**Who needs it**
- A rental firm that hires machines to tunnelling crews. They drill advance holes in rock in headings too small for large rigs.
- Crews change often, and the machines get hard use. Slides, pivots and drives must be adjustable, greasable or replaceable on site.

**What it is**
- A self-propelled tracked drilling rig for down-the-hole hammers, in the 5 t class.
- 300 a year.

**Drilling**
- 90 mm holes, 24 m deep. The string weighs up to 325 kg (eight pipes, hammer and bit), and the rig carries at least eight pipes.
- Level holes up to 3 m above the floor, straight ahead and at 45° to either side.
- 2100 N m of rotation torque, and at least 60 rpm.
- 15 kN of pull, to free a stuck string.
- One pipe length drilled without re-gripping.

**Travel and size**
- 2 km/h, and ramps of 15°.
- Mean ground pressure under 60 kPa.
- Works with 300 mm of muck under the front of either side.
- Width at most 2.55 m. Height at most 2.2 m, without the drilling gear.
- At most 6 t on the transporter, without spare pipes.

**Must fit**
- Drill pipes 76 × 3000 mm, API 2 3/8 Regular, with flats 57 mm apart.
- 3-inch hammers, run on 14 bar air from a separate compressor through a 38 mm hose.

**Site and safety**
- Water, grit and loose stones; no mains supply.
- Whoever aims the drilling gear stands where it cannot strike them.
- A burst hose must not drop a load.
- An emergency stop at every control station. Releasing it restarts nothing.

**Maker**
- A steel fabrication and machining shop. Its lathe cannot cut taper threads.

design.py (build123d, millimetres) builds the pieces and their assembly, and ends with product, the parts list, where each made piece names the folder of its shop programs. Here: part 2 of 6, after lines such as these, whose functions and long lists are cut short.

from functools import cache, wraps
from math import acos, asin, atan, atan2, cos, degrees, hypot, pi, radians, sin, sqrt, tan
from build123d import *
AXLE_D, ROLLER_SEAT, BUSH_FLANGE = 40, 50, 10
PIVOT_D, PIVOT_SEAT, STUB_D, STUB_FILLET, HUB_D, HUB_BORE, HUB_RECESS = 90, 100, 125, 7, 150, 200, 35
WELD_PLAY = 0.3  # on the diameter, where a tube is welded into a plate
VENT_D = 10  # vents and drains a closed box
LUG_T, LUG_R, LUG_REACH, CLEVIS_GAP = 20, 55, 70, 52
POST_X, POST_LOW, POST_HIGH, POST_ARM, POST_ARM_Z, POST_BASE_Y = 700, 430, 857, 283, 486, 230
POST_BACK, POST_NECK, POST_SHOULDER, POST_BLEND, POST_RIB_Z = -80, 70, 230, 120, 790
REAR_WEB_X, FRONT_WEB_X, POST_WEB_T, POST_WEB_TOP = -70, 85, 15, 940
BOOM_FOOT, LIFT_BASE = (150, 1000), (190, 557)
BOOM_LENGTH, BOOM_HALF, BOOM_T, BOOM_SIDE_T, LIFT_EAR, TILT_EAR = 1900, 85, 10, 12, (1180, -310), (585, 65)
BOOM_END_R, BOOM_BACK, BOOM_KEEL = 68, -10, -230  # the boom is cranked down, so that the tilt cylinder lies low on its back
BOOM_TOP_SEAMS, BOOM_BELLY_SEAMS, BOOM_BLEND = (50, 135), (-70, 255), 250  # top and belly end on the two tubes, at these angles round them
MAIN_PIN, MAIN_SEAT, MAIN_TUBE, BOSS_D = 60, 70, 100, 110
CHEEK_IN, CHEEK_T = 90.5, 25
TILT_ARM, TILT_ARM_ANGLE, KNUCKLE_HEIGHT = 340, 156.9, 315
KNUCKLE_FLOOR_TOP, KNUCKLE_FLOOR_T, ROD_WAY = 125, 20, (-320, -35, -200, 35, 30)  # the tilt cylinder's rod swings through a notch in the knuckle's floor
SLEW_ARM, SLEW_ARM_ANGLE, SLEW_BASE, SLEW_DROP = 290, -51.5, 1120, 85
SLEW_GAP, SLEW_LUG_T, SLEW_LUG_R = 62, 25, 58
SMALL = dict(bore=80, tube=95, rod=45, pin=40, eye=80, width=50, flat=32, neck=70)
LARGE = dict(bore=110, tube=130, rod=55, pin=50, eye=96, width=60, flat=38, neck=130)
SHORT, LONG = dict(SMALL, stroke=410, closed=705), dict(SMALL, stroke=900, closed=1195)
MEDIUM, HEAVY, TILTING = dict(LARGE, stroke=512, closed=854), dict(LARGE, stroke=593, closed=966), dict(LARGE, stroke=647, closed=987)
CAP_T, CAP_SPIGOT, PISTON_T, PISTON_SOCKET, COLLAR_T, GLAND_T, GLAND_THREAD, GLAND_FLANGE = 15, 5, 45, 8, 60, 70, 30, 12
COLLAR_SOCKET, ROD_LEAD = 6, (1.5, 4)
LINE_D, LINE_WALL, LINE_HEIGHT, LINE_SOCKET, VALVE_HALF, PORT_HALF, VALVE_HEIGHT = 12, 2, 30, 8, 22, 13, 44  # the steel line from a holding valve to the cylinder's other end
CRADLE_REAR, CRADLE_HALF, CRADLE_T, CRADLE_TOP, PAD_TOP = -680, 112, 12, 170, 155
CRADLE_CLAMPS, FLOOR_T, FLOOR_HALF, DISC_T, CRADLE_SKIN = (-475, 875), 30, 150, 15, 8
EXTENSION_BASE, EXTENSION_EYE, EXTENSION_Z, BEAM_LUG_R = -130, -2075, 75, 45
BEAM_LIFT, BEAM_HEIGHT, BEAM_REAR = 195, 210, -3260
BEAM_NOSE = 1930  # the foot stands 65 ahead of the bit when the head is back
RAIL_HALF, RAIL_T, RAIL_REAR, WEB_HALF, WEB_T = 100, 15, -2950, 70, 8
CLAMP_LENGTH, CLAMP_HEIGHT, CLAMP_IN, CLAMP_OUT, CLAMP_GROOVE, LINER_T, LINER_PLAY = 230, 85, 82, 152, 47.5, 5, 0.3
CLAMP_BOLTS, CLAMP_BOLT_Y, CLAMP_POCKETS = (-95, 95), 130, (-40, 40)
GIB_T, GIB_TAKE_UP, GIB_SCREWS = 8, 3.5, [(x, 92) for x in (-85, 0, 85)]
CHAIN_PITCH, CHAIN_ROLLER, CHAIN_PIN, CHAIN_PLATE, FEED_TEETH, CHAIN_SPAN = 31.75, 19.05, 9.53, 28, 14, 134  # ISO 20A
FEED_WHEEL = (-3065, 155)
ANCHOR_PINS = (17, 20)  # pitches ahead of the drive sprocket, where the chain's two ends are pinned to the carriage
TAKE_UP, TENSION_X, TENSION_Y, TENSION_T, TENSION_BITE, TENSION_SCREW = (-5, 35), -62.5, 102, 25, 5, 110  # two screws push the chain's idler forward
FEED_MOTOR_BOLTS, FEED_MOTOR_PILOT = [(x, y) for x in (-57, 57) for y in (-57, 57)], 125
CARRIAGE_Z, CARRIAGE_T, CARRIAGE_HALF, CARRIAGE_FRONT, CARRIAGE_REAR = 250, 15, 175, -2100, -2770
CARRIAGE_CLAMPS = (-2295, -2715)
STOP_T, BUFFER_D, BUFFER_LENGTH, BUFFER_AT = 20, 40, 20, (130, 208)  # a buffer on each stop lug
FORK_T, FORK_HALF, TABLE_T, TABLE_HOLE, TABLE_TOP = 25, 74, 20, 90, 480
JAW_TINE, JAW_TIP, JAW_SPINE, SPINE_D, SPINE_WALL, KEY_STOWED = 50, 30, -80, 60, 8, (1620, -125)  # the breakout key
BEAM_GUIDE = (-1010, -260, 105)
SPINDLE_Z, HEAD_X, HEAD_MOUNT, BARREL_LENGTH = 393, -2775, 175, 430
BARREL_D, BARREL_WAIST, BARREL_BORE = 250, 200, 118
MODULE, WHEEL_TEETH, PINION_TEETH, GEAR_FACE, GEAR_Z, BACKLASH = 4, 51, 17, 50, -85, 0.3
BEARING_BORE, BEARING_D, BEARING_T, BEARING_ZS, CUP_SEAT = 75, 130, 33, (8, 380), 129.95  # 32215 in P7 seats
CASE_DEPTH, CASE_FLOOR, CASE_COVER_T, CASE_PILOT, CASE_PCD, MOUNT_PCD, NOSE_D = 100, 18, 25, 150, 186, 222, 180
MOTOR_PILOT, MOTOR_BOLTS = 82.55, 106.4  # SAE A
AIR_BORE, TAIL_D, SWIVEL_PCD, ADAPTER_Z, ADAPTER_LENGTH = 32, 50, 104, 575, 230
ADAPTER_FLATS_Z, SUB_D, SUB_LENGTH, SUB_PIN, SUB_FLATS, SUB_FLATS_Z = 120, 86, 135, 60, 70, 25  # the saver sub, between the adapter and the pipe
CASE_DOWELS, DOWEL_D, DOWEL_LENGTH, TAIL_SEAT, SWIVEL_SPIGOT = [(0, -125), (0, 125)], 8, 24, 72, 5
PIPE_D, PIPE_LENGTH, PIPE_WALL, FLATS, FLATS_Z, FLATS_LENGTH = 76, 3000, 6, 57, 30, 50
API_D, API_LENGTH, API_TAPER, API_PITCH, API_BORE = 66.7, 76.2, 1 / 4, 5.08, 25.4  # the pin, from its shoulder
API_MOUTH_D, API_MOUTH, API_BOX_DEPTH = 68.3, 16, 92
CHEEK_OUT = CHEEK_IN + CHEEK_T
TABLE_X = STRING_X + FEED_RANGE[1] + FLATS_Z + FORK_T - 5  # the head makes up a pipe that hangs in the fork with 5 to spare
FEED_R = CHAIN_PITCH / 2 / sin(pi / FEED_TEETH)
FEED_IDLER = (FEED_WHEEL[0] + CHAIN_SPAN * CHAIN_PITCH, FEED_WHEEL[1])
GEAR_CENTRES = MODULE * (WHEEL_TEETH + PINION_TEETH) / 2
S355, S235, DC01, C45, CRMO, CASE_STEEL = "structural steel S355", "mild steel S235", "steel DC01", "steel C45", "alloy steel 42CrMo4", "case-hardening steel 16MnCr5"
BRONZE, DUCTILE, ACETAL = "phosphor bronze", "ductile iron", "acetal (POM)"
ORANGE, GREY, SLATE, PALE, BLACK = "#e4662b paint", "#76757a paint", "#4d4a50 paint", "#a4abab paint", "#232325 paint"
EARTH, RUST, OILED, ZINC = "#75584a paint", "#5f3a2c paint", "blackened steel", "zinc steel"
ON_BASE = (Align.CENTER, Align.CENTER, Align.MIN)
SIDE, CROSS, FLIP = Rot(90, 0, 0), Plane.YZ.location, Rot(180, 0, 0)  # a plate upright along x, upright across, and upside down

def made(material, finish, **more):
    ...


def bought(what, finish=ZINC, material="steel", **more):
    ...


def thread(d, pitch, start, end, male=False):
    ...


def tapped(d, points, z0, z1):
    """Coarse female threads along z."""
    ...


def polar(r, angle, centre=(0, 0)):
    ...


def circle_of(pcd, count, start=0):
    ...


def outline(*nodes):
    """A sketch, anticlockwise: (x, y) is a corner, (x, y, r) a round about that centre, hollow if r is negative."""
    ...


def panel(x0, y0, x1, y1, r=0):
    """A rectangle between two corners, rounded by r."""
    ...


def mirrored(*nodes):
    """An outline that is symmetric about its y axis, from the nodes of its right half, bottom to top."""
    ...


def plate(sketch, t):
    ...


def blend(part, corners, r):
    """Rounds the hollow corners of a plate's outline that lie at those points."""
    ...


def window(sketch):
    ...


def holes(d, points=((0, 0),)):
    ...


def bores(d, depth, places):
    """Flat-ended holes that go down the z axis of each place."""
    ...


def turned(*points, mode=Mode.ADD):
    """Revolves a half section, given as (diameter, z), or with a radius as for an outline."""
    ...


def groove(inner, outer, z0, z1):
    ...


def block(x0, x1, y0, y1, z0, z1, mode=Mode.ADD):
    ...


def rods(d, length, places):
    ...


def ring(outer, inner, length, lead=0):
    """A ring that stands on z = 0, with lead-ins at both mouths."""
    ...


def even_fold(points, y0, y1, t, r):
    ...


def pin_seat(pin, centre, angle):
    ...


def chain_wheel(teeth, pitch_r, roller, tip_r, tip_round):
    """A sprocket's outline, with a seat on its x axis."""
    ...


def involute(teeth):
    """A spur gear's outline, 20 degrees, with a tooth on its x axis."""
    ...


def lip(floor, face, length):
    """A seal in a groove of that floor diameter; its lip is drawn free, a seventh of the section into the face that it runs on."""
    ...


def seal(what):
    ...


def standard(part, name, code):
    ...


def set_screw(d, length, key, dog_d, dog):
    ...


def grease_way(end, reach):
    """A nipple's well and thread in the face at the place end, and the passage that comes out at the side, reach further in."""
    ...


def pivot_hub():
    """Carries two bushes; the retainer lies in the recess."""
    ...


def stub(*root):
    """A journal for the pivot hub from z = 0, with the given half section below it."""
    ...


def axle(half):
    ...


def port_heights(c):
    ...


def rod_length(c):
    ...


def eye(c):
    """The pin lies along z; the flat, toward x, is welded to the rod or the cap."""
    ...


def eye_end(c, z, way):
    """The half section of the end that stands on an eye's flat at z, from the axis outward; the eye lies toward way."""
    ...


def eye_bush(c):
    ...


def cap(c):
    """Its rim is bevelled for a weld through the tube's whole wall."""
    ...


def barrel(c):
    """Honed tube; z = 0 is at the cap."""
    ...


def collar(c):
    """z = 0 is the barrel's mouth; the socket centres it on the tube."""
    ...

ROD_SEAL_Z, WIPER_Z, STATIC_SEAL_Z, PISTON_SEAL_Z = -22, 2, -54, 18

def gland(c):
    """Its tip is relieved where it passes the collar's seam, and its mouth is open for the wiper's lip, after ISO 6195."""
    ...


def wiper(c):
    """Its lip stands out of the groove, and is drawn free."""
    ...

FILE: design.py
O_RING_GROOVE, O_RING_SEAT = (27.6, 35.6), 2.3


@cache
def make_o_ring():
    with BuildPart() as p:
        Torus(15.5, 1.5)
    return standard(p.part, "O-ring 28x3", "ORING 28x3")


def piston(c):
    """Held by a screw of class 12.9; an O-ring against the rod's end, walled in on both sides, shuts the way along that screw."""
    d, floor = c["bore"] - 0.3, PISTON_T - PISTON_SOCKET
    with BuildPart() as p:
        turned((33, 0), (d - 3, 0), (d - 3, 10), (d, 13), (d, PISTON_T - 13), (d - 3, PISTON_T - 10), (d - 3, PISTON_T), (c["rod"] + 0.1, PISTON_T), (c["rod"] + 0.1, floor), (21, floor), (21, 21), (33, 21))
        groove(c["bore"] - 12, c["bore"], PISTON_SEAL_Z, PISTON_SEAL_Z + 8)
        groove(*O_RING_GROOVE, floor - O_RING_SEAT, floor)
    return p.part


def piston_rod(c):
    """The lead-in spares the gland's seals."""
    with BuildPart() as p:
        turned((0, 0), (c["rod"] - 2 * ROD_LEAD[0], 0), (c["rod"], ROD_LEAD[1]), *reversed(eye_end(c, rod_length(c), 1)))
        bores(20, 42, [FLIP])
    return p.part


def gland_thread(c, male):
    return [thread(c["bore"] + 5, 2, (0, 0, -5 if male else 0), (0, 0, -GLAND_THREAD), male)]


@made(S355, PALE)
def make_small_eye():
    return eye(SMALL)


@made(BRONZE, BRONZE)
def make_small_eye_bush():
    return eye_bush(SMALL)


@made(S355, PALE)
def make_small_cap():
    return cap(SMALL)


@made(S355, PALE, threads=gland_thread(SMALL, False))
def make_small_collar():
    return collar(SMALL)


@made(DUCTILE, OILED, threads=gland_thread(SMALL, True))
def make_small_gland():
    return gland(SMALL)


@made(DUCTILE, OILED)
def make_small_piston():
    return piston(SMALL)


@seal("piston seal 80 x 68 x 8")
def make_small_piston_seal():
    return lip(SMALL["bore"] - 12, SMALL["bore"], 8)


@seal("rod seal 45 x 55 x 8")
def make_small_rod_seal():
    return lip(SMALL["rod"] + 10, SMALL["rod"], 8)


@seal("wiper 45 x 53 x 6")
def make_small_wiper():
    return wiper(SMALL)


@seal("static seal 80 x 74 x 5")
def make_small_gland_seal():
    return lip(SMALL["bore"] - 6, SMALL["bore"], 5)


@made(S355, PALE)
def make_large_eye():
    return eye(LARGE)


@made(BRONZE, BRONZE)
def make_large_eye_bush():
    return eye_bush(LARGE)


@made(S355, PALE)
def make_large_cap():
    return cap(LARGE)


@made(S355, PALE, threads=gland_thread(LARGE, False))
def make_large_collar():
    return collar(LARGE)


@made(DUCTILE, OILED, threads=gland_thread(LARGE, True))
def make_large_gland():
    return gland(LARGE)


@made(DUCTILE, OILED)
def make_large_piston():
    return piston(LARGE)


@seal("piston seal 110 x 98 x 8")
def make_large_piston_seal():
    return lip(LARGE["bore"] - 12, LARGE["bore"], 8)


@seal("rod seal 55 x 65 x 8")
def make_large_rod_seal():
    return lip(LARGE["rod"] + 10, LARGE["rod"], 8)


@seal("wiper 55 x 63 x 6")
def make_large_wiper():
    return wiper(LARGE)


@seal("static seal 110 x 104 x 5")
def make_large_gland_seal():
    return lip(LARGE["bore"] - 6, LARGE["bore"], 5)


@made(S355, PALE)
def make_short_cylinder_barrel():
    return barrel(SHORT)


@made(C45, "chrome")
def make_short_cylinder_rod():
    return piston_rod(SHORT)


@made(S355, PALE)
def make_medium_cylinder_barrel():
    return barrel(MEDIUM)


@made(C45, "chrome")
def make_medium_cylinder_rod():
    return piston_rod(MEDIUM)


@made(S355, PALE)
def make_long_cylinder_barrel():
    return barrel(LONG)


@made(C45, "chrome")
def make_long_cylinder_rod():
    return piston_rod(LONG)


@made(S355, PALE)
def make_heavy_cylinder_barrel():
    return barrel(HEAVY)


@made(C45, "chrome")
def make_heavy_cylinder_rod():
    return piston_rod(HEAVY)


@made(S355, PALE)
def make_tilt_cylinder_barrel():
    return barrel(TILTING)


@made(C45, "chrome")
def make_tilt_cylinder_rod():
    return piston_rod(TILTING)


def cylinder_line(c):
    """Seamless hydraulic tube, welded into valve and port: no hose lies between the valve and the oil that holds the load."""
    cap_end, rod_end = port_heights(c)
    return ring(LINE_D, LINE_D - 2 * LINE_WALL, rod_end - cap_end - VALVE_HALF - PORT_HALF + 2 * LINE_SOCKET)


@made(S355, PALE)
def make_short_cylinder_line():
    return cylinder_line(SHORT)


@made(S355, PALE)
def make_medium_cylinder_line():
    return cylinder_line(MEDIUM)


@made(S355, PALE)
def make_long_cylinder_line():
    return cylinder_line(LONG)


@made(S355, PALE)
def make_heavy_cylinder_line():
    return cylinder_line(HEAVY)


@made(S355, PALE)
def make_tilt_cylinder_line():
    return cylinder_line(TILTING)


def fitting(half, across):
    """Stands on its neck over a hole in the barrel; the line's socket looks along -x."""
    socket, bore = Pos(-half, 0, LINE_HEIGHT) * Rot(0, -90, 0), LINE_D - 2 * LINE_WALL
    with BuildPart() as p:
        Cylinder(11, 14, align=ON_BASE)
        block(-half, half, -across, across, 14, VALVE_HEIGHT)
        bores(LINE_D + 0.2, LINE_SOCKET, [socket])
        bores(bore, half + 2, [socket])
        bores(bore, LINE_HEIGHT + 6, [FLIP])
    return p.part


@bought("weld-on elbow port for 12 mm tube", PALE, grams=160)
def make_port():
    return fitting(PORT_HALF, PORT_HALF)


HOLDING_VALVE = "weld-on double load-holding valve G3/8 for 12 mm tube, set to 270 bar, with two-way flow regulator {} L/min"


@bought(HOLDING_VALVE.format(30), PALE, grams=450)
def make_holding_valve():
    """Both hoses come to it. It meters the cap end's oil both ways: 53 mm/s on a bore of 110, 99 on the extension."""
    return fitting(VALVE_HALF, 20)


@bought(HOLDING_VALVE.format(15), PALE, grams=450)
def make_slow_holding_valve():
    """For boom swing and oscillation: 50 mm/s on a bore of 80."""
    return fitting(VALVE_HALF, 20)


# ---------------------------------------------------------------- swing post, boom and knuckle

POST_FLOOR = POST_ARM_Z - CLEVIS_GAP / 2
BOOM_IN = BOOM_HALF - BOOM_SIDE_T
TILT_EYE, SLEW_EYE = polar(TILT_ARM, TILT_ARM_ANGLE), polar(SLEW_ARM, SLEW_ARM_ANGLE)
SLEW_Z = KNUCKLE_HEIGHT - SLEW_DROP
TABLE_UNDER = SLEW_Z - SLEW_GAP / 2 - SLEW_LUG_T
HUB_NIPPLE = Pos(0, HUB_D / 2, SLEW_DROP - 5) * Rot(-90, 0, 0)  # between the trunnion's bushes, on the side away from the cylinder


@made(S355, ORANGE)
def make_post_tube():
    return ring(MAIN_TUBE, MAIN_SEAT, POST_HIGH - POST_LOW, 1)


@made(S355, ORANGE)
def make_post_foot():
    with BuildPart() as p:
        plate(outline((REAR_WEB_X, -110, 18), (235, -110, 18), (235, 110, 18), (110, 128), (0, POST_ARM, LUG_R), (REAR_WEB_X, 110, 18)), LUG_T)
        holes(MAIN_TUBE + WELD_PLAY)
        holes(SMALL["pin"], [(0, POST_ARM)])
    return p.part


@made(S355, ORANGE)
def make_post_arm():
    with BuildPart() as p:
        plate(outline((-45, CHEEK_OUT), (95, CHEEK_OUT), (0, POST_ARM, LUG_R)), LUG_T)
        pin_seat(SMALL["pin"], (0, POST_ARM), -90)
    return p.part


@made(S355, ORANGE)
def make_post_rib():
    with BuildPart() as p:
        plate(panel(POST_BACK, -CHEEK_IN, FRONT_WEB_X, CHEEK_IN), LUG_T)
        holes(MAIN_TUBE + WELD_PLAY)
    return p.part


@made(S355, ORANGE)
def make_front_post_web():
    """Ties the cheeks together up to the boom's foot."""
    with BuildPart() as p:
        plate(panel(-CHEEK_IN, POST_FLOOR, CHEEK_IN, POST_WEB_TOP), POST_WEB_T)
    return p.part


@made(S355, ORANGE)
def make_rear_post_web():
    """Closes the post to a box, which carries the boom's side load down to the swing cylinder."""
    with BuildPart() as p:
        plate(panel(-CHEEK_IN, POST_FLOOR, CHEEK_IN, POST_RIB_Z - LUG_T / 2), POST_WEB_T)
        holes(VENT_D, [(0, POST_FLOOR + 20)])
    return p.part


@made(S355, ORANGE)
def make_post_cheek():
    with BuildPart() as p:
        neck = (POST_NECK, POST_RIB_Z + LUG_T)  # the upper lug of the chassis passes behind it
        plate(outline((POST_BACK, POST_FLOOR), (240, POST_FLOOR), (*LIFT_BASE, 82), (POST_SHOULDER, POST_WEB_TOP, 80), (*BOOM_FOOT, BOOM_FOOT[0] - POST_NECK), neck, (POST_BACK, neck[1])), CHEEK_T)
        blend(p, [neck], POST_BLEND)
        holes(BOSS_D + WELD_PLAY, [LIFT_BASE])
        pin_seat(MAIN_PIN, BOOM_FOOT, -90)
    return p.part


@made(S355, ORANGE)
def make_boom_side():
    with BuildPart() as p:
        under = [(0, 0, BOOM_END_R), (620, BOOM_KEEL), (1010, BOOM_KEEL), (*LIFT_EAR, 82), (1380, BOOM_KEEL)]
        over = [(BOOM_LENGTH, 0, BOOM_END_R), (1600, BOOM_BACK), (780, BOOM_BACK), (*TILT_EAR, 72), (340, 30)]
        plate(outline(*under, *over), BOOM_SIDE_T)
        blend(p, [node for node in under[2:] + over if len(node) == 2], BOOM_BLEND)
        holes(MAIN_TUBE + WELD_PLAY, [(0, 0), (BOOM_LENGTH, 0)])
        holes(BOSS_D + WELD_PLAY, [LIFT_EAR, TILT_EAR])
    return p.part


def boom_seams(angles):
    """Where a skin's inner edges meet the foot's tube and the tip's; the groove between its end and the tube is welded right through."""
    return [polar((MAIN_TUBE + WELD_PLAY) / 2, angle, (x, 0)) for x, angle in zip((0, BOOM_LENGTH), angles)]


@made(S355, ORANGE)
def make_boom_top():
    foot, tip = boom_seams(BOOM_TOP_SEAMS)
    with BuildPart() as p:
        even_fold([foot, (500, BOOM_BACK - 2 * BOOM_T), (1600, BOOM_BACK - 2 * BOOM_T), tip], -BOOM_IN, BOOM_IN, BOOM_T, 25)
    return p.part


@made(S355, ORANGE)
def make_boom_belly():
    foot, tip = boom_seams(BOOM_BELLY_SEAMS)
    with BuildPart() as p:
        even_fold([tip, (1380, BOOM_KEEL + 2 * BOOM_T), (620, BOOM_KEEL + 2 * BOOM_T), foot], -BOOM_IN, BOOM_IN, BOOM_T, 25)
        holes(VENT_D, [(800, 0)])
    return p.part


@made(S355, ORANGE)
def make_boom_tube():
    return ring(MAIN_TUBE, MAIN_SEAT, 2 * BOOM_HALF, 1)


@made(S355, ORANGE)
def make_knuckle_cheek():
    with BuildPart() as p:
        plate(outline((0, 0, 85), (125, 110), (125, TABLE_UNDER), (-135, TABLE_UNDER), (*TILT_EYE, 78)), CHEEK_T)
        holes(BOSS_D + WELD_PLAY, [TILT_EYE])
        pin_seat(MAIN_PIN, (0, 0), 90)
    return p.part


@made(S355, ORANGE)
def make_knuckle_table():
    with BuildPart() as p:
        plate(outline((-110, -112, 15), (*SLEW_EYE, SLEW_LUG_R), (120, 112, 15), (-110, 112, 15)), SLEW_LUG_T)
        holes(HUB_D + WELD_PLAY)
        holes(LARGE["pin"], [SLEW_EYE])
    return p.part


@made(S355, ORANGE)
def make_knuckle_arm():
    with BuildPart() as p:
        plate(outline((0, 0, 100), (*SLEW_EYE, SLEW_LUG_R)), SLEW_LUG_T)
        holes(HUB_D + WELD_PLAY)
        pin_seat(LARGE["pin"], SLEW_EYE, SLEW_ARM_ANGLE + 180)
    return p.part


@made(S355, ORANGE)
def make_knuckle_web():
    with BuildPart() as p:
        plate(panel(-CHEEK_IN, KNUCKLE_FLOOR_TOP, CHEEK_IN, TABLE_UNDER), 15)
    return p.part


@made(S355, ORANGE)
def make_knuckle_floor():
    """Holds the hub's lower end, and ends on both bosses, so that the tilt cylinder's pin is borne close beside the eye; the groove under each end is welded right through."""
    end = TILT_EYE[0] + sqrt(((BOSS_D + WELD_PLAY) / 2) ** 2 - (TILT_EYE[1] - KNUCKLE_FLOOR_TOP) ** 2)
    with BuildPart() as p:
        plate(panel(end, -CHEEK_IN, 117.5, CHEEK_IN), KNUCKLE_FLOOR_T)
        window(panel(*ROD_WAY))
        holes(HUB_D + WELD_PLAY)
    return p.part


@made(S355, ORANGE)
def make_knuckle_hub():
    with BuildPart() as p:
        add(pivot_hub())
        bores(10, HUB_D / 4, [HUB_NIPPLE])
    return p.part


# ---------------------------------------------------------------- cradle and feed beam

CRADLE_IN = CRADLE_HALF - CRADLE_T
CRADLE_END, EAR_LOW = SLEW_BASE + LUG_REACH, -150
EXTENSION_PIN = (EXTENSION_BASE, EXTENSION_Z)
PAD_T, PAD_HALF = 20, 125
CLAMP_HOLES = [(x, y) for x in CLAMP_BOLTS for y in (-CLAMP_BOLT_Y, CLAMP_BOLT_Y)]


@made(S355, ORANGE)
def make_cradle_side():
    (rear, front), under = CRADLE_CLAMPS, PAD_TOP - PAD_T
    with BuildPart() as p:
        top = [(CRADLE_END, under), (front - PAD_HALF, under), (front - PAD_HALF, CRADLE_TOP), (rear + PAD_HALF, CRADLE_TOP), (rear + PAD_HALF, under), (rear - PAD_HALF, under), (rear - PAD_HALF, CRADLE_TOP), (CRADLE_REAR, CRADLE_TOP)]
        plate(outline((CRADLE_REAR, -5), (SLEW_BASE - 175, -5), (SLEW_BASE - 25, EAR_LOW), (CRADLE_END, EAR_LOW), *top), CRADLE_T)
        holes(SMALL["pin"], [EXTENSION_PIN])
    return p.part


@made(S355, ORANGE)
def make_cradle_disc():
    with BuildPart() as p:
        with Locations((0, 8)):
            Cylinder(82, DISC_T)
        pin_seat(SMALL["pin"], (0, 0), 90)
    return p.part


@made(S355, ORANGE)
def make_cradle_boss():
    return ring(70, SMALL["pin"], CRADLE_IN - CLEVIS_GAP / 2, 1)


@made(S355, ORANGE)
def make_cradle_floor():
    with BuildPart() as p:
        plate(panel(-FLOOR_HALF, -CRADLE_IN, FLOOR_HALF, CRADLE_IN), FLOOR_T)
        holes(STUB_D + WELD_PLAY)
    return p.part


@made(S355, ORANGE)
def make_cradle_belly():
    """With the top it closes the cradle to a box, from the trunnion to the front pad."""
    with BuildPart() as p:
        plate(panel(FLOOR_HALF, -CRADLE_IN, CRADLE_CLAMPS[1] + PAD_HALF, CRADLE_IN), CRADLE_SKIN)
    return p.part


@made(S355, ORANGE)
def make_cradle_top():
    """Ties the sides from pad to pad, and holds the trunnion's upper end."""
    with BuildPart() as p:
        plate(panel(CRADLE_CLAMPS[0] + PAD_HALF, -CRADLE_IN, CRADLE_CLAMPS[1] - PAD_HALF, CRADLE_IN), CRADLE_T)
        holes(STUB_D + WELD_PLAY)
    return p.part


@made(CRMO, ORANGE)
def make_trunnion():
    """Its shank stands through the cradle's floor and top, in a 12 mm fillet weld on each, so that the two plates take the feed's moment as a couple."""
    end = -PAD_TOP - 16
    return stub((0, end), (STUB_D - 4, end), (STUB_D, end + 2), (STUB_D, 0))


@made(S355, ORANGE)
def make_cradle_rib():
    with BuildPart() as p:
        plate(panel(-CRADLE_IN, FLOOR_T, CRADLE_IN, PAD_TOP - CRADLE_T), 15)
    return p.part


@made(S355, ORANGE)
def make_cradle_end():
    with BuildPart() as p:
        plate(panel(-CRADLE_IN, SLEW_GAP / 2 + SLEW_LUG_T - SLEW_DROP, CRADLE_IN, PAD_TOP - PAD_T), 15)
    return p.part


@made(S355, ORANGE)
def make_cradle_lug():
    """Spans from side to side, so that the cylinder's force goes straight into them."""
    front = LUG_REACH - 5
    with BuildPart() as p:
        plate(outline((-30, -CRADLE_IN), (front, -CRADLE_IN), (front, CRADLE_IN), (-30, CRADLE_IN), (0, 0, SLEW_LUG_R + 4)), SLEW_LUG_T)
        pin_seat(LARGE["pin"], (0, 0), 0)
    return p.part


@made(S355, ORANGE)
def make_cradle_pad():
    with BuildPart() as p:
        plate(panel(-PAD_HALF, -CLAMP_OUT - 4, PAD_HALF, CLAMP_OUT + 4, 6), PAD_T)
        holes(17.5, CLAMP_HOLES)
    return p.part


GROOVE_FLOOR, RAIL_FACE = RAIL_HALF + 2 * LINER_T, RAIL_T / 2 + 0.1
GROOVE_LOW, GROOVE_HIGH = -RAIL_T / 2 - LINER_T, RAIL_T / 2 + GIB_T + GIB_TAKE_UP  # from the rail's middle


@made(S355, "#9c8272 paint")
def make_slide_clamp():
    """Stands on its mounting face and grips a rail's edge from +y; its bolt holes set it sideways, and three screws set its gib to the rail."""
    half = CLAMP_LENGTH / 2
    with BuildPart() as p:
        block(-half, half, CLAMP_IN, CLAMP_OUT, 0, CLAMP_HEIGHT)
        block(-half, half, CLAMP_IN, GROOVE_FLOOR, CLAMP_GROOVE + GROOVE_LOW, CLAMP_GROOVE + GROOVE_HIGH, Mode.SUBTRACT)
        for x in CLAMP_POCKETS:
            extrude(Plane.XZ.offset(-CLAMP_OUT) * panel(x - 27, 14, x + 27, 73, 9), amount=CLAMP_OUT - GROOVE_FLOOR - 12, mode=Mode.SUBTRACT)
        bores(8, 14, [Pos(x, GROOVE_FLOOR - 1, CLAMP_GROOVE) * SIDE for x in CLAMP_POCKETS])
        bores(16, 28, [Pos(x, CLAMP_BOLT_Y, 0) * FLIP for x in CLAMP_BOLTS])
        bores(10, CLAMP_HEIGHT - CLAMP_GROOVE, [Pos(*h, CLAMP_HEIGHT) for h in GIB_SCREWS])
    return p.part


@made(ACETAL, "white plastic")
def make_slide_liner():
    """An angle, for the rail's edge and one face; two bolts' tips peg it, and stay 5.7 under its face."""
    half = CLAMP_LENGTH / 2
    with BuildPart() as p:
        block(-half, half, CLAMP_IN, GROOVE_FLOOR, GROOVE_LOW, RAIL_T / 2 - 1)
        block(-half, half, CLAMP_IN, RAIL_HALF + LINER_PLAY, -RAIL_FACE, RAIL_FACE, Mode.SUBTRACT)
        bores(8.2, 2 * LINER_T + 1, [Pos(x, RAIL_HALF - 0.5, 0) * SIDE for x in CLAMP_POCKETS])
    return p.part


@made(BRONZE, BRONZE)
def make_slide_gib():
    """Takes up the plate's thickness and the wear; the screws' points stand in its holes."""
    with BuildPart() as p:
        plate(panel(-CLAMP_LENGTH / 2, CLAMP_IN, CLAMP_LENGTH / 2, GROOVE_FLOOR - 1), GIB_T)
        holes(7.1, GIB_SCREWS)
    return p.part


@bought("set screw ISO 4028 M10 x 25, dog point, with locking patch", OILED, threads=[thread(10, 1.5, (0, 0, 0), (0, 0, -20), True)])
def make_gib_screw():
    return set_screw(10, 25, 5, 7, 5)


def take_up_slot():
    return outline(*[(x, 0, AXLE_D / 2 + 0.2) for x in TAKE_UP])


def beam_web():
    """The slots let grease and a spanner in."""
    with BuildPart() as p:
        top = BEAM_HEIGHT - RAIL_T
        plate(outline((BEAM_REAR, RAIL_T), (BEAM_NOSE, RAIL_T), (BEAM_NOSE, top), (RAIL_REAR, top), (RAIL_REAR, BEAM_HEIGHT + 5), (BEAM_REAR, BEAM_HEIGHT + 20)), WEB_T)
        window(panel(-1062, 92, -938, 152, 25))
        window(outline((-2775, 122, 30), (-2715, 122, 30)))
        window(Pos(*FEED_IDLER) * take_up_slot())
    return p.part


@made(S355, PALE)
def make_left_beam_web():
    with BuildPart() as p:
        add(beam_web())
        window(outline((FEED_WHEEL[0] - 42, FEED_WHEEL[1], 29), (FEED_WHEEL[0] + 42, FEED_WHEEL[1], 29)))
        holes(36, [(-2855, 122)])
    return p.part


@made(S355, PALE)
def make_right_beam_web():
    with BuildPart() as p:
        add(beam_web())
        holes(70, [FEED_WHEEL])
    return p.part


@made(S235, PALE)
def make_grease_boss():
    return ring(72, 36, 10, 1)


@made(S355, PALE)
def make_top_rail():
    with BuildPart() as p:
        plate(panel(RAIL_REAR, -RAIL_HALF, BEAM_NOSE, RAIL_HALF), RAIL_T)
        window(panel(FEED_IDLER[0] - 130, WEB_T - WEB_HALF, FEED_IDLER[0] + 140, WEB_HALF - WEB_T, 10))
    return p.part


@made(S355, PALE)
def make_bottom_rail():
    narrow = WEB_HALF + 6
    with BuildPart() as p:
        plate(outline((BEAM_REAR + 30, -narrow), (-2200, -narrow), (-2100, -RAIL_HALF), (BEAM_NOSE, -RAIL_HALF), (BEAM_NOSE, RAIL_HALF), (-2100, RAIL_HALF), (-2200, narrow), (BEAM_REAR + 30, narrow)), RAIL_T)
    return p.part


@made(S355, PALE)
def make_motor_pad():
    with BuildPart() as p:
        plate(panel(-85, -78, 85, 78, 12), 20)
        holes(FEED_MOTOR_PILOT + 0.4)
        holes(12, FEED_MOTOR_BOLTS)
    return p.part


@made(S355, PALE)
def make_idler_pad():
    with BuildPart() as p:
        plate(panel(-90, -45, 80, 36, 10), CRADLE_T)
        window(take_up_slot())
    return p.part


@made(S355, PALE)
def make_tension_block():
    """Its screw is at the origin; the welded foot is toward -x."""
    with BuildPart() as p:
        plate(outline((WEB_HALF + CRADLE_T - TENSION_Y, -28), (0, 0, 22), (WEB_HALF + CRADLE_T - TENSION_Y, 28)), TENSION_T)
        holes(16)
    return p.part


@made(CRMO, OILED)
def make_idler_pin():
    """The tips of the tension screws stand in its two slots."""
    half = TENSION_Y + 22
    with BuildPart() as p:
        add(axle(half))
        for side in (-1, 1):
            block(-AXLE_D, TENSION_BITE - AXLE_D / 2, -AXLE_D, AXLE_D, side * TENSION_Y - 8.5, side * TENSION_Y + 8.5, Mode.SUBTRACT)
        grease_way(Pos(0, 0, half), half - 3)
    return p.part


TAIL_TUBE = (-3480, 130)


@made(S355, PALE)
def make_beam_tail():
    with BuildPart() as p:
        plate(outline((-3445, -5), (BEAM_REAR + 25, 22), (BEAM_REAR + 10, 228), (-3340, 242), (-3450, 185), (*TAIL_TUBE, 48), (-3455, 80)), CRADLE_T)
        window(outline((-3395, TAIL_TUBE[1], 34), (-3365, TAIL_TUBE[1], 34)))
        holes(60 + WELD_PLAY, [TAIL_TUBE])
    return p.part


@made(S235, PALE)
def make_tail_tube():
    return ring(60, 44, 2 * (WEB_HALF + CRADLE_T + 10))


@made(S355, PALE)
def make_beam_lug():
    drop = BEAM_LIFT - EXTENSION_Z
    with BuildPart() as p:
        plate(outline((0, 0, BEAM_LUG_R), (BEAM_LUG_R, drop), (-190, drop), (-190, drop - 20)), LUG_T)
        pin_seat(SMALL["pin"], (0, 0), 90)
    return p.part


@made(S355, PALE)
def make_stop_lug():
    """Lies across the beam, notched round the top rail, and is welded to rail and web; it carries a buffer."""
    over, under, edge = BEAM_HEIGHT + WELD_PLAY / 2, BEAM_HEIGHT - RAIL_T - WELD_PLAY / 2, RAIL_HALF + WELD_PLAY / 2
    with BuildPart() as p:
        plate(outline((WEB_HALF, 150), (110, 150), (152, 178), (152, 238), (WEB_HALF, 238), (WEB_HALF, over), (edge, over), (edge, under), (WEB_HALF, under)), STOP_T)
        holes(10, [BUFFER_AT])
    return p.part


@bought(f"polyurethane stop buffer {BUFFER_D} x {BUFFER_LENGTH}, 90 Shore A, with M10 stud", "black rubber", "polyurethane rubber", grams=60, threads=[thread(10, 1.5, (0, 0, 0), (0, 0, -STOP_T), True)])
def make_feed_buffer():
    with BuildPart() as p:
        turned((0, -STOP_T), (10, -STOP_T), (10, 0), (BUFFER_D, 0), (BUFFER_D, BUFFER_LENGTH - 2), (BUFFER_D - 4, BUFFER_LENGTH), (0, BUFFER_LENGTH))
    return p.part


def hose_guide(reach, half):
    """Stands on the wall at x = 0; the hoses slide in its eye."""
    with BuildPart() as p:
        plate(outline((0, -half), (reach + 52, 20 - half, 20), (reach + 52, half - 20, 20), (0, half)), 10)
        window(panel(reach - 58, 14 - half, reach + 58, half - 14, 18))
    return p.part


@made(S235, PALE)
def make_beam_hose_guide():
    return hose_guide(-BEAM_GUIDE[1] - WEB_HALF, 80)


HOSE_REACH = 75


@made(S235, ORANGE)
def make_hose_guide():
    return hose_guide(HOSE_REACH, 72)


@made(S355, PALE)
def make_fork_table():
    """The fork lies on its rear face and carries the string, while a pipe is put in or taken out."""
    with BuildPart() as p:
        plate(panel(-FORK_HALF - 1, BEAM_HEIGHT, FORK_HALF + 1, TABLE_TOP), TABLE_T)
        holes(TABLE_HOLE, [(0, SPINDLE_Z)])
    return p.part


@made(S355, PALE)
def make_table_cheek():
    """Braces the table, and stands past it to keep the fork from turning when the head breaks a joint."""
    rear, toe = TABLE_X - FORK_T, TABLE_X + 160
    with BuildPart() as p:
        plate(outline((rear, BEAM_HEIGHT), (toe, BEAM_HEIGHT), (toe, BEAM_HEIGHT + 15), (TABLE_X + TABLE_T + 12, TABLE_TOP), (rear, TABLE_TOP)), 15)
    return p.part


GUIDE_BOLTS, FORK_BOLT, FOOT_Z = circle_of(150, 4, 45), (0, 262), 95

@made(S355, PALE)
def make_nose_plate():
    with BuildPart() as p:
        plate(mirrored((RAIL_HALF + 10, -10), (RAIL_HALF + 10, SPINDLE_Z - 60), (0, SPINDLE_Z, 105)), 20)
        holes(110.6, [(0, SPINDLE_Z)])
        holes(12, [(x, SPINDLE_Z + z) for x, z in GUIDE_BOLTS] + [FORK_BOLT])
        holes(50 + WELD_PLAY, [(0, FOOT_Z)])
    return p.part


@made(S355, PALE)
def make_beam_foot():
    with BuildPart() as p:
        turned((0, -20), (48, -20), (50, -19), (50, 0), (80, 0), (80, 110), (12, 190), (0, 190))
    return p.part


@made(C45, OILED)
def make_pipe_guide():
    with BuildPart() as p:
        turned((96, -50), (108, -50), (110, -48), (110, 0), (180, 0), (180, 15), (96, 15), (86, 8), (86, -42))
        holes(13.5, GUIDE_BOLTS)
    return p.part


@made(CRMO, OILED)
def make_pipe_fork():
    """Fits the flats of pipes and hammer, and drops between the table's cheeks; stowed on the nose plate."""
    with BuildPart() as p:
        jaw = [(-130, -22, 10), (20, -25), (60, -FORK_HALF), (110, -FORK_HALF), (170, -55), (170, -FLATS / 2 - 0.5), (99, 3.5 - FLATS / 2, -4)]
        plate(outline(*jaw, *[(x, -y, *r) for x, y, *r in reversed(jaw)]), FORK_T)
        holes(13.5)
    return p.part


JAW_ROOT, JAW_SPAN = -SUB_D / 2 - 0.5, SUB_LENGTH - SUB_FLATS_Z + FLATS_Z + FLATS_LENGTH / 2
KEY_SCREW = JAW_TINE + 5


def key_jaw(flats):
    """The string's axis is at the origin; the slot opens toward x."""
    slot, back = flats / 2 + 0.5, flats / 2 + 0.5 + JAW_TINE
    half = [(-55, -back), (12, -back), (JAW_TIP, -slot - 20), (JAW_TIP, -slot - 2), (JAW_TIP - 4, -slot), (JAW_ROOT + 8, 8 - slot, -8)]
    with BuildPart() as p:
        plate(outline((JAW_SPINE, 0, SPINE_D / 2 + 12), *half, *[(x, -y, *r) for x, y, *r in reversed(half)]), FORK_T)
    return p.part


@made(CRMO, OILED)
def make_sub_jaw():
    """The breakout key locks the saver sub to the pipe under it, so that the reversed head opens the joint at the fork and no other.

    The top joint is cracked first, with that pipe in the fork, and backed off until both pairs of flats are in line. The screw keeps the key on them, or on its holder.
    """
    with BuildPart() as p:
        add(key_jaw(SUB_FLATS))
        bores(12, JAW_TINE, [Pos(0, SUB_FLATS / 2 + 0.5 + JAW_TINE, 0) * Rot(-90, 0, 0)])
    return p.part


@made(CRMO, OILED)
def make_pipe_jaw():
    return key_jaw(FLATS)


@made(S355, OILED)
def make_key_spine():
    return ring(SPINE_D, SPINE_D - 2 * SPINE_WALL, JAW_SPAN - FORK_T)


@made(S355, PALE)
def make_key_holder():
    """Stands out from the beam's web, as wide as the saver sub's flats."""
    half, foot = SUB_FLATS / 2, -KEY_STOWED[1] - WEB_HALF
    with BuildPart() as p:
        plate(outline((JAW_ROOT + 10, 10 - half, 10), (foot, -half), (foot, half), (JAW_ROOT + 10, half - 10, 10)), FORK_T)
    return p.part


@made(S355, OILED)
def make_feed_sprocket():
    with BuildPart() as p:
        plate(chain_wheel(FEED_TEETH, FEED_R, CHAIN_ROLLER + 0.4, FEED_R + 7, 3), 15)
        holes(76 + WELD_PLAY)
    return p.part


FEED_HUB, FEED_KEY, KEY_PLAY = 82, (12, 8, 70), 0.04


def hub_keyway(d, key):
    """DIN 6885."""
    half = (key[0] + KEY_PLAY) / 2
    window(panel(0, -half, d / 2 + 3.3, half))


@made(CRMO, OILED)
def make_feed_hub():
    with BuildPart() as p:
        add(ring(76, AXLE_D, FEED_HUB, 1))
        hub_keyway(AXLE_D, FEED_KEY)
    return p.part


FEED_IDLER_HALF = WEB_HALF - WEB_T - 0.5 - BUSH_FLANGE


@made(S355, OILED)
def make_feed_idler_hub():
    return ring(76, ROLLER_SEAT, 2 * FEED_IDLER_HALF, 1)


@bought(f"roller chain ISO 20A-1, pitch {CHAIN_PITCH}, {2 * CHAIN_SPAN + FEED_TEETH - ANCHOR_PINS[1] + ANCHOR_PINS[0]} links, with a connecting link at each end", OILED, grams=34500)
def make_feed_chain():
    """z lies across the beam; the drive sprocket is at the origin."""
    span, half_turn, (first, last) = CHAIN_SPAN * CHAIN_PITCH, FEED_TEETH // 2, ANCHOR_PINS
    rollers = [(k * CHAIN_PITCH, side * FEED_R) for k in range(1, CHAIN_SPAN) for side in (-1, 1) if side < 0 or not first <= k <= last]
    rollers += [polar(FEED_R, start + 360 * k / FEED_TEETH, (x, 0)) for x, start in ((0, 90), (span, -90)) for k in range(half_turn + 1)]
    with BuildPart() as p:
        plate(outline((0, 0, FEED_R + CHAIN_PLATE / 2), (span, 0, FEED_R + CHAIN_PLATE / 2)), 36)
        window(outline((0, 0, FEED_R - CHAIN_PLATE / 2), (span, 0, FEED_R - CHAIN_PLATE / 2)))
        block(-200, span + 200, -200, 200, -9.5, 9.5, Mode.SUBTRACT)
        rods(CHAIN_ROLLER, 19, [Pos(*r, -9.5) for r in rollers])
        rods(CHAIN_PIN, 19, [Pos(k * CHAIN_PITCH, FEED_R, -9.5) for k in ANCHOR_PINS])
    return p.part


FEED_MOTOR = "orbital hydraulic motor 630 cm3 with holding brake, 1400 N m, square flange, shaft 40"
FEED_MOTOR_REACH = WEB_HALF + 20


@bought(FEED_MOTOR, BLACK, grams=27000)
def make_feed_motor():
    """The flange lies on z = 0, and the shaft points to -z."""
    with BuildPart() as p:
        extrude(panel(-72, -72, 72, 72, 14), amount=18)
        turned((0, -8), (FEED_MOTOR_PILOT, -8), (FEED_MOTOR_PILOT, 70), (140, 90), (140, 240), (0, 240))
        block(50, 92, -40, 40, 170, 235)
        holes(13.5, FEED_MOTOR_BOLTS)
        turned((0, -8), (50.1, -8), (50.1, 100), (100, 100), (100, 160), (0, 160), mode=Mode.SUBTRACT)
    return p.part


def keyway(d, key, z):
    extrude(Plane.YZ.offset(d / 2 + 3 - key[1]) * outline((0, z - (key[2] - key[0]) / 2, key[0] / 2), (0, z + (key[2] - key[0]) / 2, key[0] / 2)), amount=key[1], mode=Mode.SUBTRACT)


FEED_SHAFT_END = -FEED_MOTOR_REACH - FEED_HUB / 2 + 1


@bought(FEED_MOTOR, "steel", grams=6000, threads=tapped(10, [(0, 0)], FEED_SHAFT_END, FEED_SHAFT_END + 22))
def make_feed_motor_shaft():
    shoulder = FEED_HUB / 2 - FEED_MOTOR_REACH
    with BuildPart() as p:
        turned((0, FEED_SHAFT_END), (AXLE_D - 0.02, FEED_SHAFT_END), (AXLE_D - 0.02, shoulder), (50, shoulder), (50, 100.1), (96, 100.1), (96, 159.9), (0, 159.9))
        keyway(AXLE_D, FEED_KEY, -FEED_MOTOR_REACH)
        bores(10, 24, [Pos(0, 0, FEED_SHAFT_END) * FLIP])
    return p.part


def key(size):
    """DIN 6885 A, standing on x = 0 along z."""
    with BuildPart() as p:
        extrude(Plane.YZ * outline((0, (size[0] - size[2]) / 2, size[0] / 2), (0, (size[2] - size[0]) / 2, size[0] / 2)), amount=size[1])
    return p.part


@bought("parallel key DIN 6885 A 12 x 8 x 70", "steel")
def make_feed_key():
    return key(FEED_KEY)


@made(S235, ZINC)
def make_end_washer():
    with BuildPart() as p:
        Cylinder(24, 5, align=ON_BASE)
        holes(11)
    return p.part


# ---------------------------------------------------------------- carriage and rotary head

CARRIAGE_TOP, CHEEK_Y = CARRIAGE_Z + CARRIAGE_T, CARRIAGE_HALF - CRADLE_T - 5
CARRIAGE_MIDDLE = sum(CARRIAGE_CLAMPS) / 2
ANCHOR_HOLE = 9.6
MOUNT_BOLTS, CASE_BOLTS = circle_of(MOUNT_PCD, 6), circle_of(CASE_PCD, 6, 30)
DUSTY = "#b0805f paint"


@made(S355, DUSTY)
def make_carriage_plate():
    with BuildPart() as p:
        plate(panel(CARRIAGE_REAR - 62, -CARRIAGE_HALF, CARRIAGE_FRONT, CARRIAGE_HALF, 8), CARRIAGE_T)
        window(panel(CARRIAGE_REAR - 80, -105, CARRIAGE_REAR, 105))
        holes(17.5, [(at + x, y) for at in CARRIAGE_CLAMPS for x, y in CLAMP_HOLES])
    return p.part


@made(S355, DUSTY)
def make_carriage_cheek():
    with BuildPart() as p:
        plate(outline((CARRIAGE_REAR, CARRIAGE_TOP), (CARRIAGE_FRONT - 5, CARRIAGE_TOP), (-2122, 345), (-2390, 552, 18), (-2575, 370), (CARRIAGE_REAR, 370)), CRADLE_T)
        window(outline((-2500, 337, 10), (-2400, 337, 10), (-2412, 435, 10)))
        window(outline((-2225, 332, 7), (-2175, 332, 7), (-2225, 382, 7)))
    return p.part


@made(S355, DUSTY)
def make_head_mount():
    """y = 0 is the spindle's height."""
    with BuildPart() as p:
        plate(mirrored((CHEEK_Y, CARRIAGE_TOP - SPINDLE_Z), (CHEEK_Y, -20), (0, 0, 148)), CHEEK_T)
        holes(NOSE_D + 0.4)
        holes(13.5, MOUNT_BOLTS)
    return p.part


@made(S355, DUSTY)
def make_chain_anchor():
    """Stands in the chain under the carriage; a connecting link's pin goes through each end."""
    line, r, (rear, front) = FEED_WHEEL[1] + FEED_R, CHAIN_PLATE / 2, [FEED_WHEEL[0] + k * CHAIN_PITCH for k in ANCHOR_PINS]
    with BuildPart() as p:
        plate(outline((rear - r, CARRIAGE_Z), (rear, line, r), (front, line, r), (front + r, CARRIAGE_Z)), 18)
        holes(ANCHOR_HOLE, [(rear, line), (front, line)])
    return p.part


@made(S355, ORANGE)
def make_carriage_lug():
    """Behind each cheek, under the gear case: the head is lashed by it for transport."""
    with BuildPart() as p:
        plate(panel(CARRIAGE_REAR - 140, CARRIAGE_TOP, CARRIAGE_REAR - 12, CARRIAGE_TOP + 48, 0), CRADLE_T)
        window(outline(*[(CARRIAGE_REAR - x, CARRIAGE_TOP + 24, 9) for x in (88, 68)]))
    return p.part


def barrel_waist():
    r, clear = BARREL_WAIST / 2 + 8, BARREL_D / 2 + 10
    revolve(Plane.XZ * outline((clear, 29), (clear, HEAD_MOUNT - 29), (r, HEAD_MOUNT - 54, 8), (r, 54, 8)), Axis.Z, mode=Mode.SUBTRACT)


@made(DUCTILE, DUSTY)
def make_head_barrel():
    (rear, front), nose = BEARING_ZS, BARREL_LENGTH
    outside = [(CASE_PILOT - 0.1, -8), (CASE_PILOT - 0.1, 0), (BARREL_D, 0), (BARREL_D, HEAD_MOUNT), (NOSE_D, HEAD_MOUNT), (NOSE_D, nose - 2), (NOSE_D - 4, nose)]
    inside = [(CUP_SEAT + 2, nose), (CUP_SEAT, nose - 1), (CUP_SEAT, front), (BARREL_BORE, front), (BARREL_BORE, rear + BEARING_T), (CUP_SEAT, rear + BEARING_T), (CUP_SEAT, -7), (CUP_SEAT + 2, -8)]
    with BuildPart() as p:
        turned(*outside, *inside)
        barrel_waist()
        bores(12, 24, [Pos(*h, HEAD_MOUNT) for h in MOUNT_BOLTS] + [Pos(*h, 0) * FLIP for h in CASE_BOLTS])
    return p.part


def case_outline(grow=0):
    return outline((0, 0, 110 + grow), (GEAR_CENTRES, 0, 46 + grow), (0, 0, 110 + grow), (-GEAR_CENTRES, 0, 46 + grow))


CASE_WALL, CASE_PLAY, CASE_DRAFT = 28, 2.5, tan(radians(2))
COVER_SCREWS = [(x * s, y * t) for x, y in ((59, 110), (168, 52)) for s in (-1, 1) for t in (-1, 1)]
END_SCREWS = COVER_SCREWS[4:]
PINION_AXES = [(-GEAR_CENTRES, 0), (GEAR_CENTRES, 0)]
MOTOR_EARS = [(-MOTOR_BOLTS / 2, 0), (MOTOR_BOLTS / 2, 0)]
MOTOR_SCREWS = [(x + ear, 0) for x, _ in PINION_AXES for ear, _ in MOTOR_EARS]
SWIVEL_SCREWS, OIL_PLUGS = circle_of(SWIVEL_PCD, 4, 45), [(0, -92), (0, 92)]
COVER_BACK = -CASE_DEPTH - CASE_COVER_T


def case_body(stock=0):
    """With draft from the rim, and that much stock on it."""
    with BuildPart() as p:
        loft([Pos(0, 0, z) * case_outline(CASE_WALL - (z + CASE_DEPTH) * CASE_DRAFT) for z in (-CASE_DEPTH - stock, 0)], ruled=True)
    return p.part


def case_pocket(stock=0):
    with BuildPart() as p:
        loft([Pos(0, 0, z) * case_outline(CASE_PLAY - (z + CASE_DEPTH) * CASE_DRAFT) for z in (-CASE_DEPTH - stock, -CASE_FLOOR)], ruled=True)
        fillet(p.edges().group_by(Axis.Z)[-1], 3)
    return p.part


@made(DUCTILE, ORANGE)
def make_gear_case():
    with BuildPart() as p:
        add(case_body())
        add(case_pocket(), mode=Mode.SUBTRACT)
        holes(CASE_PILOT)
        bores(13.5, CASE_FLOOR, [Pos(*h) for h in CASE_BOLTS])
        bores(10, 22, [Pos(*h, -CASE_DEPTH) * FLIP for h in COVER_SCREWS])
        bores(DOWEL_D, DOWEL_LENGTH / 2 + 3, [Pos(*h, -CASE_DEPTH) * FLIP for h in CASE_DOWELS])
        holes(8.5, END_SCREWS)  # drilled through for the milling fixture
    return p.part


@made(S355, ORANGE)
def make_case_cover():
    """Two dowels, in holes that are reamed through cover and case together, hold it true to the spindle. The threads for the motors and the swivel are blind, so that no oil passes them. The upper plug fills, the lower one drains."""
    with BuildPart() as p:
        plate(case_outline(CASE_WALL + 3), CASE_COVER_T)
        holes(TAIL_SEAT)
        holes(DOWEL_D + 0.03, CASE_DOWELS)
        holes(MOTOR_PILOT + 0.05, PINION_AXES)
        holes(11, COVER_SCREWS)
        holes(18, OIL_PLUGS)
        for d, screws in ((12, MOTOR_SCREWS), (10, SWIVEL_SCREWS)):
            bores(d, 20, [Pos(*h, -CASE_COVER_T / 2) * FLIP for h in screws])
    return p.part


@cache
def make_dowel():
    d, length = DOWEL_D, DOWEL_LENGTH
    with BuildPart() as p:
        turned((0, 0), (d - 1.6, 0), (d, 0.8), (d, length - 0.8), (d - 1.6, length), (0, length))
    return standard(p.part, f"Dowel {d}x{length}", f"ISO2338 {d}x{length}")


@bought("screw plug DIN 908 M18 x 1.5 with sealing ring", threads=[thread(18, 1.5, (0, 0, 0), (0, 0, -12), True)])
def make_oil_plug():
    with BuildPart() as p:
        turned((0, -12), (18, -12), (18, 0), (23, 0), (23, 4), (0, 4))
        with BuildSketch(Plane.XY.offset(4)):
            RegularPolygon(4, 6, major_radius=False)
        extrude(amount=-7.5, mode=Mode.SUBTRACT)
    return p.part


WHEEL_SEAT, WHEEL_FLATS, WHEEL_SQUARE, WHEEL_CORNER, WHEEL_THREAD = 70, 58, 58.15, 9, 55
PINION_SEAT, PINION_KEY, SPINDLE_THREAD = 32, (10, 8, 45), 64
COLLAR_Z, COLLAR_D, TAIL_END, NOSE_END = BEARING_ZS[1] + BEARING_T, 100, COVER_BACK - 70, ADAPTER_Z + 70
SPINDLE_THREADS = [thread(SPINDLE_THREAD, 4, (0, 0, ADAPTER_Z + 8), (0, 0, NOSE_END), True), thread(BEARING_BORE, 2, (0, 0, -10), (0, 0, 8), True), thread(WHEEL_THREAD, 2, (0, 0, GEAR_Z - 14), (0, 0, GEAR_Z - 3), True)]
DOG_Z, DOG_HOLE, DOG_DEPTH = 40, 12.5, 9  # two set screws keep the adapter on when the head reverses to break a joint


def dog_places(r, z):
    return [Pos(side * r, 0, z) * Rot(0, 90 * side, 0) for side in (-1, 1)]


@made(CRMO, "steel", threads=SPINDLE_THREADS)
def make_spindle():
    """Four flats take the wheel's torque."""
    tail = [(AIR_BORE, TAIL_END), (TAIL_D - 4, TAIL_END), (TAIL_D, TAIL_END + 4), (TAIL_D, GEAR_Z - 14), (WHEEL_THREAD, GEAR_Z - 14), (WHEEL_THREAD, GEAR_Z - 3), (WHEEL_THREAD - 3, GEAR_Z - 3), (WHEEL_THREAD - 3, GEAR_Z + 1)]
    middle = [(WHEEL_SEAT, GEAR_Z + 1), (WHEEL_SEAT, -10), (BEARING_BORE, -10), (BEARING_BORE, COLLAR_Z), (COLLAR_D - 2, COLLAR_Z), (COLLAR_D, COLLAR_Z + 2), (COLLAR_D, ADAPTER_Z)]
    nose = [(SPINDLE_THREAD - 6, ADAPTER_Z), (SPINDLE_THREAD - 6, ADAPTER_Z + 8), (SPINDLE_THREAD, ADAPTER_Z + 8), (SPINDLE_THREAD, NOSE_END), (AIR_BORE, NOSE_END)]
    with BuildPart() as p:
        turned(*tail, *middle, *nose)
        with Locations((0, 0, GEAR_Z)), PolarLocations(WHEEL_FLATS / 2 + 10, 4):
            Box(20, WHEEL_SEAT, GEAR_FACE, align=ON_BASE, mode=Mode.SUBTRACT)
        bores(DOG_HOLE, DOG_DEPTH, dog_places(SPINDLE_THREAD / 2, ADAPTER_Z + DOG_Z))
    return p.part


@made(CASE_STEEL, "steel")
def make_gear_wheel():
    half = WHEEL_SQUARE / 2
    with BuildPart() as p:
        extrude(involute(WHEEL_TEETH), amount=GEAR_FACE, dir=(0, 0, 1))
        window(panel(-half, -half, half, half, WHEEL_CORNER))
    return p.part


@made(CASE_STEEL, "steel")
def make_pinion():
    with BuildPart() as p:
        extrude(involute(PINION_TEETH), amount=GEAR_FACE, dir=(0, 0, 1))
        holes(PINION_SEAT + 0.02)
        hub_keyway(PINION_SEAT, PINION_KEY)
    return p.part


@bought("parallel key DIN 6885 A 10 x 8 x 45", "steel")
def make_pinion_key():
    return key(PINION_KEY)


TAPER_BEARING = "taper roller bearing 32215, 75 x 130 x 33"


@bought(TAPER_BEARING, "steel", grams=1150)
def make_bearing_cone():
    """With its rollers; the large end is up."""
    with BuildPart() as p:
        turned((BEARING_BORE, 2), (108.3, 2), (108.3, 0.1), (108.35, 0.1), (121.9, 27), (110, 29), (99, BEARING_T), (BEARING_BORE, BEARING_T))
    return p.part


@bought(TAPER_BEARING, "steel", grams=600)
def make_bearing_cup():
    with BuildPart() as p:
        turned((108.4, 0), (BEARING_D, 0), (BEARING_D, 27), (122, 27))
    return p.part


def locknut(d, outer, height):
    with BuildPart() as p:
        add(ring(outer, d, height))
        with PolarLocations(outer / 2, 4):
            Box(7, 8, 4 * height, mode=Mode.SUBTRACT)
    return p.part


@bought("self-locking bearing nut KMK 15, M75 x 2", "steel", threads=[thread(BEARING_BORE, 2, (0, 0, 0), (0, 0, 14))])
def make_bearing_nut():
    return locknut(BEARING_BORE, 98, 14)


@bought("self-locking bearing nut KMK 11, M55 x 2", "steel", threads=[thread(WHEEL_THREAD, 2, (0, 0, 0), (0, 0, 13))])
def make_wheel_nut():
    return locknut(WHEEL_THREAD, 75, 13)


def shaft_seal(shaft, seat, length):
    """Drawn free: its rubber skin is 0.3 over the seat, and its lip 1.5 under the shaft."""
    with BuildPart() as p:
        turned((shaft + 4, 0), (seat + 0.3, 0), (seat + 0.3, length), (shaft + 4, length), (shaft - 1.5, length / 2))
    return p.part


@seal("shaft seal 100 x 130 x 12")
def make_nose_seal():
    return shaft_seal(COLLAR_D, BEARING_D, 12)


@seal("shaft seal 50 x 72 x 10")
def make_tail_seal():
    return shaft_seal(TAIL_D, TAIL_SEAT, 10)


@seal("rotary air seal 50 x 62 x 8, 25 bar")
def make_swivel_seal():
    return lip(62, TAIL_D, 8)


SWIVEL_LENGTH, SWIVEL_SEALS, AIR_THREAD = 105, (25, 48), 36


@made(DUCTILE, DUSTY)
def make_swivel():
    """z = 0 lies on the cover, and the spigot in the tail seal's seat. Leaks leave by the drain ahead of the seals."""
    bore, spigot = TAIL_D + 0.4, TAIL_SEAT - 0.05
    with BuildPart() as p:
        turned((bore + 2, -SWIVEL_SPIGOT), (spigot - 1, -SWIVEL_SPIGOT), (spigot, 0.5 - SWIVEL_SPIGOT), (spigot, 0), (126, 0), (126, 14), (82, 14), (82, SWIVEL_LENGTH - 3), (76, SWIVEL_LENGTH), (AIR_THREAD, SWIVEL_LENGTH), (AIR_THREAD, 75), (bore, 75), (bore, 1 - SWIVEL_SPIGOT))
        for z in SWIVEL_SEALS:
            groove(TAIL_D, 62, z, z + 8)
        holes(11, SWIVEL_SCREWS)
        bores(5, 45, [Pos(0, -63, 7) * SIDE])
    return p.part


@bought("air elbow M36 x 2 with O-ring and 38 mm hose tail", "#b9a79a paint", grams=1500, threads=[thread(AIR_THREAD, 2, (0, 0, 0), (0, 0, -22), True)])
def make_air_elbow():
    with BuildPart() as p:
        turned((0, -22), (AIR_THREAD, -22), (AIR_THREAD, 0), (58, 0), (58, 30), (50, 30), (50, 215), (0, 215))
        rods(44, 75, [Pos(0, 0, 188) * Rot(0, -90, 0)])
        bores(26, 223, [Pos(0, 0, 201)])
        bores(26, 75, [Pos(-75, 0, 188) * Rot(0, -90, 0)])
    return p.part


def api_cone(depth):
    """The thread's major diameter, so far from the shoulder."""
    return API_D - API_TAPER * depth


def api_box(mouth):
    """The half section of a box that opens upward at that z."""
    cone = [(api_cone(depth), mouth - depth) for depth in (API_MOUTH, API_LENGTH)]
    return [(API_MOUTH_D, mouth), (API_MOUTH_D, mouth - API_MOUTH), *cone, (api_cone(API_LENGTH), mouth - API_BOX_DEPTH)]


def api_thread(shoulder, male):
    """It is listed by its diameter in the middle of the stretch that bears."""
    return thread(round(api_cone((API_MOUTH + API_LENGTH) / 2), 1), API_PITCH, (0, 0, shoulder - API_MOUTH), (0, 0, shoulder - API_LENGTH), male)


ADAPTER_THREADS = [thread(SPINDLE_THREAD, 4, (0, 0, 0), (0, 0, 70)), thread(SPINDLE_THREAD, 4, (0, 0, ADAPTER_LENGTH), (0, 0, ADAPTER_LENGTH - SUB_PIN))]


@made(CRMO, "steel", threads=ADAPTER_THREADS)
def make_adapter():
    """Joins the spindle's pin to the saver sub's. The lathe cuts no taper thread, so the API box is the sub's."""
    end, floor = ADAPTER_LENGTH, ADAPTER_LENGTH - SUB_PIN - 14
    with BuildPart() as p:
        turned((SPINDLE_THREAD, 0), (100, 0), (100, end - 20), (SUB_D, end), (SPINDLE_THREAD, end), (SPINDLE_THREAD, floor), (AIR_BORE, floor), (AIR_BORE, 84), (SPINDLE_THREAD, 84))
        for side in (-1, 1):
            with Locations((0, side * 50, ADAPTER_FLATS_Z)):
                Box(120, 20, 60, mode=Mode.SUBTRACT)
        bores(16, 22, dog_places(50, DOG_Z))
    return p.part


SUB_THREADS = [thread(SPINDLE_THREAD, 4, (0, 0, -8), (0, 0, -SUB_PIN), True), api_thread(SUB_LENGTH, False)]


@bought(f"saver sub {SUB_D} x {SUB_LENGTH}, M{SPINDLE_THREAD} x 4 pin, API 2 3/8 REG box", "steel", grams=5000, threads=SUB_THREADS)
def make_saver_sub():
    """The wear piece that every pipe is screwed into. It is made up with thread locker, so the joint under it breaks first; its flats take the breakout key."""
    pin = [(AIR_BORE, -SUB_PIN), (SPINDLE_THREAD, -SUB_PIN), (SPINDLE_THREAD, -8), (SPINDLE_THREAD - 6, -8), (SPINDLE_THREAD - 6, 0)]
    with BuildPart() as p:
        turned(*pin, (SUB_D, 0), (SUB_D, SUB_LENGTH - 2), (SUB_D - 4, SUB_LENGTH), *api_box(SUB_LENGTH), (AIR_BORE, SUB_LENGTH - API_BOX_DEPTH))
        for side in (-1, 1):
            with Locations((0, side * SUB_D / 2, SUB_FLATS_Z)):
                Box(SUB_D, SUB_D - SUB_FLATS, 34, mode=Mode.SUBTRACT)
    return p.part


@bought("set screw ISO 4028 M16 x 25, dog point", OILED, threads=[thread(16, 2, (0, 0, 0), (0, 0, -17), True)])
def make_set_screw():
    return set_screw(16, 25, 8, 12, 8)


ROTATION_MOTOR = "orbital hydraulic motor 200 cm3, 400 N m, SAE A flange, shaft 32"
MOTOR_SHAFT_END = COVER_BACK - GEAR_Z - GEAR_FACE + 1
